**Small hand shut-off valve for 1/8 in fluoropolymer tubing**

**Who needs it and why**
- Laboratories and wet benches that carry acids, pure water and samples for trace analysis.
- They need a two-way, in-line valve that opens and shuts a line by hand without contaminating it.

**Use**
- One short hand movement from open to shut; the state shows at a glance.
- When clean, it turns with no more than 0.4 N·m. A stuck valve survives 0.6 N·m.
- A 40 N pull on the handle must not take it apart.
- It can be stripped for cleaning on the bench.

**Line and fluids**
- Hydrofluoric, nitric and hydrochloric acid, peroxide, ammonia, pure water. No metal traces.
- 3 bar gauge up to 50 °C; vacuum down to 200 mbar absolute.
- Unpressurised liquid up to 100 °C.

**Fits to**
- Two tubes in a straight run, 3.18 ± 0.05 mm outside and 1.59 mm bore, cut square.
- Tubes are fitted and removed by hand, without tools.
- Each tube holds at full pressure plus a 5 N tug.
- The open valve should not be the tightest point in the line.

**Size and mass**
- At most 60 mm along the tubes and 40 mm high; the handle swings within a 50 mm circle.
- At most 20 g, since it hangs in its tubing without a bracket.

**Business**
- 5,000 a year, at a middle price.
- The maker is an ordinary plastics and fittings firm. It has machining, moulding, welding, forming and clean assembly, and the usual outside toolmakers and suppliers of stock, seals, springs and fasteners.

# The design

**What the line and the hand ask**

The pressure loads are small. At 3 bar a 3.18 mm tube is pushed out with 0.3 MPa × 7.9 mm² = 2.4 N, so with the 5 N tug each joint must hold 7.4 N. The hand is the harder case: 0.6 N·m on a stuck valve. I size for 0.68 N·m to keep a little in reserve. The chemistry rules out metal and ordinary rubber in the fluid, which leaves fluoropolymers. These are soft and they creep, and most of the choices below follow from that.

**A plug that is its own seal**

A diaphragm valve seals well, but it needs a screw or spring to close it, and a screw takes several turns and doesn't show its state. A ball valve turns through 90°, but needs two seats and a stem seal, with crevices round the ball that hold old sample. I choose a plug turning in an upright barrel, with one cross hole. The plug is PTFE and the barrel PFA, a pair that slides dry.

A tapered plug could be drawn deeper as it wears, but it needs a spring or an adjusting nut and leaves the sealing force to the user. I take a straight shank, pressed in tight. Line pressure then gives no axial force. The price is that nothing takes up wear, so a plug that weeps is replaced.

The shank is 10.13 mm, +0.03/0, in a 10 H7 bore, which makes it 0.115 to 0.16 mm tight. With both moduli near 550 MPa and a 16.5 mm barrel, 0.13 mm gives about 2.3 MPa of contact pressure. Over some 300 mm² of contact, at a friction coefficient of 0.08 and a 5 mm radius, that is about 0.3 N·m to turn.

Torque settles the diameter. At 0.68 N·m the root of the shank sees 3.3 MPa in shear, equivalent to 6 MPa in tension, and PTFE yields at 10 to 15. An 8 mm shank at the same contact pressure would turn at about 0.2 N·m, further from the limit of 0.4, but would see 11 MPa.

The barrel is 11.4 mm tall with the ports at mid-height. This leaves at least 3.3 mm of unbroken sealing band above and below the plug's flow hole. The 2.4 mm hole is countersunk at both mouths, so that its rims don't score the bore. At 90° about 5.3 mm of solid land separates hole and port, and flow stops after about 30° of turn.

**Showing the state, and surviving a stuck plug**

A plain cross bar, parallel to the flow hole, is both handle and indicator. It is 43.2 mm long and passes right through the plug's 12.7 mm head, so it drives the plug as a cross pin does. It sits high enough to clear the tube nuts by 7 mm.

Pushed at one end at 0.68 N·m, the bar carries 31.5 N on a 15.25 mm overhang. On a 6.09 mm rod that is 22 MPa. PTFE would bend, so the bar is PVDF, which yields at about 50 MPa and bears acid fumes. It is 0.09 mm larger than its hole. I estimate that this press fit holds 60 N when new but only 20 N after creep, so a 1.5 mm PVDF pin runs level through head and bar and locks it. Where the pin crosses, the bar sees about 21 MPa.

**Keeping the plug in**

The head's shoulder sits on the barrel and sets the height of the flow hole. Below, something must stop the plug being pulled out. A threaded collar could be worked loose by the turning plug. I use a closed PTFE ring that snaps over a 9.6 mm tail into a 9.2 mm groove. It is 12 mm outside, since a 10 mm ring would slip into the bore. The tail is hollow, 7.6 mm wide and 3.5 mm deep, so that it gives and shares the strain. The square ledge has 5.9 mm² and bears about 59 N at 10 MPa.

**Gripping a soft tube without tools**

A barb would have to enter a 1.59 mm tube bore, and with 0.4 mm walls its own passage would be about 0.8 mm. A loose ferrule works, but adds two small pieces to lose. I mould the ferrule onto the nut's end wall.

The ferrule's nose is 4.35 mm outside, with a 0.5 mm wall, and meets a 40° cone in the arm. From snug, one turn of the 3/8-24 thread drives it 1.06 mm deeper, where the cone is 0.385 mm smaller in radius. The gap round the tube is only 0.085 mm, so the nose closes on the tube and bites a waist into it. The nut's end wall then lands on the arm, which limits the crush.

The socket is 3.35 mm wide and 6 mm deep. The passage behind it is 2.4 mm at the plug and widens with draft to 2.6 mm, which leaves a ledge to stop the tube. A 3 mm passage would widen to 3.2 mm and lose the ledge.

**Moulded where it is complex, turned where it must be true**

At 5,000 bodies and 10,000 nuts a year, injection moulding suits both. PTFE doesn't flow as a melt, so these are PFA. The body's mould parts level through the arms, which lets the halves form the outside threads, and a side core in each arm forms passage, socket and cone.

The plug's bore can't stay as moulded. At 0.6° of draft, even cores meeting at mid-height would taper it by 0.12 mm on diameter, nearly all of the nominal interference. So the barrel is faced and fine-bored afterwards. The arms have 9 mm necks, whose walls, like the barrel's, are about 3.2 mm thick.

The nut forms on an unscrewing core, and its 36 ribs keep it from turning with the core as well as giving grip. Plug, bar, pin and ring are simple round pieces and are turned from rod. The plug's shank, shoulder and groove come from one chucking, so they run true to each other. Nothing is bought in but resin and rod.

**Assembly**

The bar is pressed through the head and centred. Head and bar are drilled through together, cleaned of chips, and the pin is pressed in. The dry plug goes into the barrel down to its shoulder, led by a short cone. The ring is pushed on from below until it snaps in; it has 0.1 mm of end play and fits either way up. The nuts go on loosely, ready for the user's tubes.

**Check against the brief**

The model that follows doesn't have the elastic seals asked for below, and can't be released without them.

- Open to shut in one movement, state visible: met, 90°, with the bar along the tubes when open. There is no end stop, so it opens again at 180°.
- 0.4 N·m when clean: about 0.3 by calculation, 0.34 at the tightest fit, before the friction of the elastic seals; to be tested.
- 0.6 N·m when stuck: met by the bar, at 19 MPa, and by the shank, at about 6 MPa with the bar pushed at one end. An 8 mm shank would see 10 MPa from the torque alone, where PTFE begins to yield. Held by one nut only, a neck sees about 8 MPa from the torque alone, where a 6.5 mm neck would see about 23, beyond PFA's yield. The thread roots then see about 11 MPa, which is to be tested, and about 19 if the bar is pushed at the end away from that nut, beyond PFA's yield. So a stuck plug must be freed cold, with the barrel held, and the instructions must say so.
- 40 N pull on the handle: straight up in line with the plug, with the barrel held, 59 N by calculation, before shank friction; to be tested. Held by one nut only, a neck sees about 6 MPa, where a 6.5 mm neck would see about 16, beyond PFA's yield; the thread roots, 13.4 mm from the plug's axis, see about 10, also to be tested. Upwards at one end of the bar, 40 N × 21.6 mm puts about 9 MPa into the shank's root, where an 8 mm shank would see up to 17, beyond PTFE's yield. The margin is thin, and is still to be tested. Held by one nut only, an arm could even then see about 25 MPa at its thread roots, beyond PFA's yield, so the instructions must say to hold the barrel. This stays open, for a stuck plug too, until the buyer says whether that will do; if not, the arms must be thicker, and their added mass saved elsewhere. Along the bar, met by calculation, even if the press fit held nothing: the pin sees 40 N / (2 × 1.8 mm²) = 11 MPa in shear, and PVDF yields in shear at nearly 30.
- Stripping on the bench: the nuts are meant to unscrew by hand, but their torque isn't worked out yet. Prising the closed ring off its square ledge, to push the plug out, is to be tested. A stretched ring is replaced.
- Fluids and purity: met in the model's choice of materials, where only PFA and PTFE are wetted; open for the elastic seals, which will be wetted too.
- 3 bar at 50 °C and 200 mbar absolute: to be tested. I estimate that contact pressure creeps down to 0.4 to 0.6 MPa after long use at 65 °C, against 0.3 MPa in the line. The margin is thin.
- 100 °C unpressurised: missed as a safe margin. The materials bear it, but the plug may weep afterwards; to be tested. Acid could then reach the hand, so the barrel needs elastic seals above and below the plug's flow hole, such as perfluoroelastomer rings. Their grooves have to be worked out against the strength of the shank, and their squeeze against the 0.06 N·m or so that the tightest fit leaves for friction; their purity and friction are to be tested.
- Tube fitted by hand, holding 7.4 N: I estimate at least 11 N of grip with the nut at its stop; to be tested. Whether fingers can turn the nut that far, and afterwards draw the tube out of the closed nose, isn't shown: the torque and the pull have to be worked out and tried.
- Not the tightest point in the line: met by the valve's own 2.4 mm bore, missed at the joints. With the nut at its stop, the tube's bore would narrow to about 0.9 mm if nose and tube kept their wall thickness; the true figure is to be tested. The grip depends on this, so I have to ask the buyer: may each joint narrow the line this far? Without a yes, the nut must stop sooner and the grip be worked out again.
- Size: met. 53.7 mm long with the nuts snug, 33.3 mm high, and a swing of about 43.4 mm over the bar's corners.
- Mass: met by the model, about 19.3 g, with only 0.7 g in hand. The head stays at 12.7 mm, since one widened in step with the shank would add 2.6 g more and miss the limit. To be weighed with the seals.
- Middle price: not costed.

design.py (build123d, millimetres) builds the pieces and their assembly, and ends with product, the parts list, where each made piece names the folder of its shop programs. Its other words: bodies: what moves as one, the first standing still; joins: how the copies of a body hold; joints: a tree, each at 0 in the pose drawn; holds_by: the pair that keeps a setting, or hand, or load; stops: copies that meet at the end of a range; order: each copy with the way it comes from, and how far; show: about six seconds of the product at work; comes_out: pulls right out; yearly: how many are made in a year; spec: the ratings, loads, sizes and flows of such a product; tolerances: datums, sizes and fits that matter, by piece.

FILE: design.py
"""Two-way PFA shut-off valve for 1/8 in tube: a PTFE plug turns in a moulded barrel."""
from math import radians, tan

from build123d import *


HEIGHT = 33.3
AXIS_Z = 9.7  # flow axis above the plug's tail
DRAFT = 0.6  # degrees, on moulded faces
EDGE = 0.3
ORIFICE_D = 2.4

# Tube ends
TUBE_D = 3.35  # sliding fit for 1/8 in (3.18 +-0.05 mm) OD fluoropolymer tube
THREAD_D, PITCH = 9.525, 1.058  # 3/8-24 UNF
THREAD_CHAMFER = 0.7
SOCKET_L = 6  # its floor stops the tube
SEAT_ANGLE = 20  # 40 degree cone that closes the ferrule
SNUG = 0.15  # the ferrule is pressed this far into its seat
NIP_TURN = 360  # degrees more grip the tube, take up creep and bring the nut's end wall onto the arm

# Body
BARREL_D, BARREL_H = 16.5, 11.4
BORE_D = 10  # fine-bored H7
NECK_D, NECK_END, NECK_FILLET, NECK_BLEND = 9, 11.2, 0.4, 0.5
SEAM_H = 0.1  # parting seam along the necks
ARM_END = 23.3

# Plug
HEAD_D = 12.7
SEAL_GRIP, SHANK_PLUS = 0.13, 0.03  # interference in the barrel; the shank is held +0.03/0 at 23 C
SHOULDER_R = 0.4  # root of the shank, cleared by the bore's chamfer
MOUTH_D = 3.1  # countersunk, so that the flow hole's rims don't score the bore
TAIL_D, TAIL_H = 9.6, 2
LEAD_L, LEAD_ANGLE = 0.8, 15  # the tail's cone leads the ring on; the shank has one as long
GROOVE_D = 9.2  # also the ring's bore
HOLLOW_D, HOLLOW_L = 7.6, 3.5  # the hollow tail gives as the ring passes and shares its strain
END_PLAY = 0.1  # between ring and barrel

# Handle bar
BAR_L, BAR_Z = 43.2, 26.3
BAR_HOLE_D, BAR_GRIP = 6, 0.09  # reamed H7, tight on the plain bar
TIP_L, TIP_ANGLE, TIP_FILLET = 3, 14, 0.5
PIN_D, PIN_GRIP, PIN_L, PIN_EDGE = 1.5, 0.03, 12, 0.2  # locks the bar in the head

# Retaining ring
RING_D, RING_EDGE = 12, 0.15

# Tube nut
NUT_D, NUT_L = 12.8, 13.5
CROWN_H, CROWN_D = 0.7, 4.5  # the end wall rises to a flat round the tube hole
RIBS, RIB_H, RIB_ROOT, RIB_ANGLE = 36, 0.4, 0.95, 52
END_WALL, ROOT_FILLET = 2.5, 0.3
FERRULE_L, FERRULE_TIP_D, FERRULE_ANGLE = 3.5, 4.35, 13  # moulded on the end wall


def rise(length, angle=DRAFT):
    return length * tan(radians(angle))


SHANK_D, BAR_D = BORE_D + SEAL_GRIP, BAR_HOLE_D + BAR_GRIP
SHANK_Z, SHOULDER_Z = AXIS_Z - BARREL_H / 2, AXIS_Z + BARREL_H / 2
LEAD_D, TIP_D = TAIL_D - 2 * rise(LEAD_L, LEAD_ANGLE), BAR_D - 2 * rise(TIP_L, TIP_ANGLE)
RING_H = SHANK_Z - TAIL_H - END_PLAY
THREAD_X = NECK_END + (THREAD_D - NECK_D) / 2
RIB_L, NUT_DEPTH = NUT_L - CROWN_H, NUT_L - END_WALL
FERRULE_Z = NUT_DEPTH - FERRULE_L
NUT_X = ARM_END + PITCH * NIP_TURN / 360 - NUT_DEPTH
SEAT_R = TUBE_D / 2 + rise(SOCKET_L)
SEAT_X = NUT_X + FERRULE_Z + SNUG - (FERRULE_TIP_D / 2 - SEAT_R) / rise(1, SEAT_ANGLE)
SEAT_L, SOCKET_X = ARM_END - SEAT_X, SEAT_X - SOCKET_L
UPWARD = (Align.CENTER, Align.CENTER, Align.MIN)

ARM_THREADS = [{"male": True, "d": THREAD_D, "pitch": PITCH, "from": [side * ARM_END, 0, 0], "to": [side * THREAD_X, 0, 0]}
               for side in (-1, 1)]
NUT_THREADS = [{"male": False, "d": THREAD_D, "pitch": PITCH, "from": [0, 0, 0], "to": [0, 0, NUT_DEPTH]}]


def port():
    """The room in the arm along +X: passage, tube socket and ferrule seat, whose mouth clears the ferrule's root."""
    mouth_r = SEAT_R + rise(SEAT_L - EDGE, SEAT_ANGLE)
    with BuildPart() as room:
        with BuildSketch(Plane.XZ):
            Polygon((0, 0), (ARM_END, 0), (ARM_END, mouth_r + EDGE), (ARM_END - EDGE, mouth_r), (SEAT_X, SEAT_R),
                    (SOCKET_X, TUBE_D / 2), (SOCKET_X, ORIFICE_D / 2 + rise(SOCKET_X - BORE_D / 2)),
                    (0, ORIFICE_D / 2 - rise(BORE_D / 2)), align=None)
        revolve(axis=Axis.X)
    return room.part


def body_outside():
    """The barrel with its two necked, threaded arms, still solid."""
    end_r, top = BARREL_D / 2 - rise(BARREL_H / 2), BARREL_H / 2
    with BuildPart() as outside:
        with BuildSketch(Plane.YZ) as barrel:
            Polygon((0, -top), (end_r, -top), (BARREL_D / 2, 0), (end_r, top), (0, top), align=None)
            fillet(barrel.vertices().group_by(Axis.X)[1], EDGE)
        revolve(axis=Axis.Z)
        with BuildSketch(Plane.XZ) as arm:
            Polygon((0, 0), (ARM_END, 0), (ARM_END, THREAD_D / 2 - THREAD_CHAMFER), (ARM_END - THREAD_CHAMFER, THREAD_D / 2),
                    (THREAD_X, THREAD_D / 2), (NECK_END, NECK_D / 2), (0, NECK_D / 2), align=None)
            fillet(arm.vertices().group_by(Axis.X)[1], NECK_BLEND)
            mirror(about=Plane.YZ)
        revolve(axis=Axis.X)
        fillet(outside.edges().filter_by(GeomType.BSPLINE), NECK_FILLET)
        with BuildSketch(Plane.YZ):
            with PolarLocations(NECK_D / 2 - SEAM_H, 2):
                RegularPolygon(2 * SEAM_H, 4)
        extrude(amount=THREAD_X, both=True)
    return outside.part


def make_body():
    outside, room = body_outside(), port()
    with BuildPart() as body:
        add(outside)
        Hole(BORE_D / 2)
        chamfer(body.edges(Select.LAST).filter_by(GeomType.CIRCLE), SHOULDER_R)
        with PolarLocations(0, 2):
            add(room, mode=Mode.SUBTRACT)
    return body.part


def make_plug():
    with BuildPart() as plug:
        with BuildSketch(Plane.XZ) as profile:
            Polygon((0, 0), (LEAD_D / 2, 0), (TAIL_D / 2, LEAD_L), (TAIL_D / 2, TAIL_H), (GROOVE_D / 2, TAIL_H),
                    (GROOVE_D / 2, SHANK_Z), (TAIL_D / 2, SHANK_Z), (SHANK_D / 2, SHANK_Z + LEAD_L), (SHANK_D / 2, SHOULDER_Z),
                    (HEAD_D / 2, SHOULDER_Z), (HEAD_D / 2, HEIGHT), (0, HEIGHT), align=None)
            fillet(profile.vertices().group_by(Axis.Y)[-2].sort_by(Axis.X)[0], SHOULDER_R)
            rows = profile.vertices().group_by(Axis.Y)
            fillet([row.sort_by(Axis.X)[-1] for row in (rows[0], rows[-1])], EDGE)
        revolve(axis=Axis.Z)
        Cylinder(HOLLOW_D / 2, HOLLOW_L, align=UPWARD, mode=Mode.SUBTRACT)
        # The flow hole lies parallel to the bar, so the bar shows whether the valve is open.
        with Locations(*[Plane((side * SHANK_D / 2, 0, AXIS_Z), z_dir=(side, 0, 0)) for side in (-1, 1)]):
            CounterSinkHole(ORIFICE_D / 2, MOUTH_D / 2, counter_sink_angle=90)
        with Locations(Plane((0, 0, BAR_Z), z_dir=(1, 0, 0))):
            Hole(BAR_HOLE_D / 2)
        with Locations(Plane((0, 0, BAR_Z), z_dir=(0, 1, 0))):
            Hole(PIN_D / 2)
    return plug.part


def make_handle_bar():
    end = BAR_L / 2
    with BuildPart() as bar:
        with BuildSketch(Plane.XZ) as profile:
            Polygon((0, 0), (BAR_D / 2, 0), (BAR_D / 2, end - TIP_L), (TIP_D / 2, end), (0, end), align=None)
            fillet(profile.vertices().group_by(Axis.Y)[-1].sort_by(Axis.X)[-1], TIP_FILLET)
            mirror(about=Plane.XZ)
        revolve(axis=Axis.Z)
        with Locations(Plane((0, 0, 0), z_dir=(0, 1, 0))):
            Hole(PIN_D / 2)
    return bar.part


def make_lock_pin():
    with BuildPart() as pin:
        Cylinder((PIN_D + PIN_GRIP) / 2, PIN_L)
        chamfer(pin.edges().filter_by(GeomType.CIRCLE), PIN_EDGE)
    return pin.part


def make_retaining_ring():
    """A closed collar, alike either way up: it stretches over the tail and closes behind its square flank."""
    with BuildPart() as ring:
        Cylinder(RING_D / 2, RING_H, align=UPWARD)
        chamfer(ring.edges().filter_by(GeomType.CIRCLE), RING_EDGE)
        Hole(GROOVE_D / 2)
    return ring.part


def nut_outside():
    """The ribbed cap with its tube hole, its mouth on z = 0."""
    core_r = NUT_D / 2 - RIB_H
    with BuildPart() as cap:
        with BuildSketch():
            RegularPolygon(core_r, RIBS, major_radius=False, rotation=180 / RIBS)
            with PolarLocations(core_r + RIB_H / 2, RIBS):
                Trapezoid(RIB_ROOT, RIB_H, RIB_ANGLE, rotation=-90)
        extrude(amount=RIB_L, taper=DRAFT)
        with Locations((0, 0, RIB_L)):
            Cone(core_r - EDGE, CROWN_D / 2, CROWN_H, align=UPWARD)
        with Locations((0, 0, NUT_L)):
            CounterSinkHole(TUBE_D / 2, TUBE_D / 2 + EDGE, counter_sink_angle=90)
    return cap.part


def nut_room():
    """The threaded room in the nut, round the ferrule."""
    with BuildPart() as room:
        with BuildSketch(Plane.XZ) as profile:
            Polygon((0, 0), (THREAD_D / 2 + EDGE, 0), (THREAD_D / 2, EDGE), (THREAD_D / 2, NUT_DEPTH),
                    (FERRULE_TIP_D / 2 + rise(FERRULE_L, FERRULE_ANGLE), NUT_DEPTH), (FERRULE_TIP_D / 2, FERRULE_Z),
                    (0, FERRULE_Z), align=None)
            fillet(profile.vertices().group_by(Axis.Y)[-1], ROOT_FILLET)
        revolve(axis=Axis.Z)
    return room.part


def make_tube_nut():
    """Tightening drives the ferrule into its seat, which closes the thin nose on the tube."""
    cap, room = nut_outside(), nut_room()
    with BuildPart() as nut:
        add(cap)
        add(room, mode=Mode.SUBTRACT)
    return nut.part


if __name__ == "__main__":
    tube_nut = make_tube_nut()
    assembly = Compound(children=[
        Location((0, 0, AXIS_Z)) * make_body(),  # Body-1
        Location((0, 0, 0)) * make_plug(),  # Plug-1
        Location((0, 0, BAR_Z), (0, 90, 0)) * make_handle_bar(),  # Handle bar-1
        Location((0, 0, BAR_Z), (90, 0, 0)) * make_lock_pin(),  # Lock pin-1
        Location((0, 0, TAIL_H)) * make_retaining_ring(),  # Retaining ring-1
        Location((-NUT_X, 0, AXIS_Z), (0, -90, 0)) * tube_nut,  # Tube nut-1
        Location((NUT_X, 0, AXIS_Z), (0, 90, 0)) * tube_nut,  # Tube nut-2
    ])

RATED_BAR = 3.45
ENDS = [("left nut", "Tube nut-1", -1), ("right nut", "Tube nut-2", 1)]

product = {
    "name": "PFA two-way shut-off valve",
    "yearly": 5000,
    "pieces": {
        "Body": {"folder": "body", "material": "PFA", "finish": "#c3d5da clear plastic", "threads": ARM_THREADS},
        "Plug": {"folder": "plug", "material": "PTFE", "finish": "white plastic"},
        # The dry bar is white PVDF: it bears acid fumes, and the torque of a stuck plug, which would bend PTFE.
        "Handle bar": {"folder": "handle_bar", "material": "PVDF", "finish": "white plastic"},
        "Lock pin": {"folder": "lock_pin", "material": "PVDF", "finish": "white plastic"},
        "Retaining ring": {"folder": "retaining_ring", "material": "PTFE", "finish": "white plastic"},
        "Tube nut": {"folder": "tube_nut", "material": "PFA", "finish": "#c3d5da clear plastic", "threads": NUT_THREADS},
    },
    "tolerances": {"Plug": {"datums": [[0, (SHANK_D + HEAD_D) / 4, SHOULDER_Z], [0, SHANK_D / 2, AXIS_Z]],
                            "features": [{"at": [0, SHANK_D / 2, AXIS_Z], "size": [0, SHANK_PLUS], "ra": 0.8}]}},
    "bodies": {"body": ["Body-1"], "plug": ["Plug-1", "Handle bar-1", "Lock pin-1", "Retaining ring-1"],
               **{name: [nut] for name, nut, side in ENDS}},
    "joins": [["Handle bar-1", "Plug-1", "press"], ["Lock pin-1", "Plug-1", "press"], ["Lock pin-1", "Handle bar-1", "press"],
              ["Retaining ring-1", "Plug-1", "snap"]],
    "joints": [
        # The plug has no stop: it shuts at 90 degrees, opens again at 180, and stays by its sealing interference.
        {"name": "valve", "type": "hinge", "on": "body", "moves": "plug", "at": [0, 0, AXIS_Z], "axis": [0, 0, 1],
         "holds_by": ["Plug-1", "Body-1"]},
        *[{"name": name, "type": "screw", "on": "body", "moves": name, "at": [side * NUT_X, 0, AXIS_Z], "axis": [side, 0, 0],
           "pitch": PITCH, "range": [-NIP_TURN, round(360 * (ARM_END - NUT_X) / PITCH)], "comes_out": True}
          for name, nut, side in ENDS],
    ],
    "stops": [{"joint": name, "at": -NIP_TURN, "between": [nut, "Body-1"]} for name, nut, side in ENDS],
    "order": [
        {"put": ["Body-1"]},
        {"group": "key", "steps": [{"put": ["Plug-1"]}, {"put": ["Handle bar-1"], "from": [1, 0, 0], "travel": BAR_L},
                                   {"put": ["Lock pin-1"], "from": [0, 1, 0], "travel": HEAD_D}]},
        {"put": ["@key"], "from": [0, 0, 1], "travel": HEIGHT},
        {"put": ["Retaining ring-1"], "from": [0, 0, -1], "travel": AXIS_Z},
        # The nuts are screwed on along this line
        *[{"put": [nut], "from": [side, 0, 0], "travel": NUT_L} for name, nut, side in ENDS],
    ],
    "show": [
        {"move": {"left nut": 1980, "right nut": 1980}, "seconds": 1.2},
        {"move": {"left nut": 0, "right nut": 0}, "seconds": 1.2},
        {"move": {"valve": -90}, "seconds": 1.5},
        {"move": {"valve": -90}, "seconds": 0.6},
        {"move": {"valve": 0}, "seconds": 1.5},
    ],
    "spec": {
        "size": [2 * (NUT_X + NUT_L), BARREL_D, HEIGHT],
        "grams": 19.3,
        "bar": RATED_BAR,
        "mbar": 100,
        "range_c": [-18, 121],
        "wetted": ["Body-1", "Plug-1", "Tube nut-1", "Tube nut-2"],
        "meets": ["HF", "HNO3", "HCl", "H2O2", "NH4OH", "water"],
        "mates": [[nut, "compression end for 1/8 in tube", [side * (NUT_X + NUT_L), 0, AXIS_Z], [side, 0, 0]] for name, nut, side in ENDS],
        "flows": [{"of": "acid", "bar": RATED_BAR, "in": [-SOCKET_X - 1, 0, AXIS_Z], "out": [SOCKET_X + 1, 0, AXIS_Z],
                   "open": {"valve": 0}, "shut": {"valve": -90}, "bore": ORIFICE_D}],
        # 0.68 N m is the ceiling for a stuck plug; a clean plug turns at about 0.3 N m.
        "loads": [{"in": "Body-1", "bar": RATED_BAR}, {"joint": "valve", "newton_metres": 0.68}],
    },
}
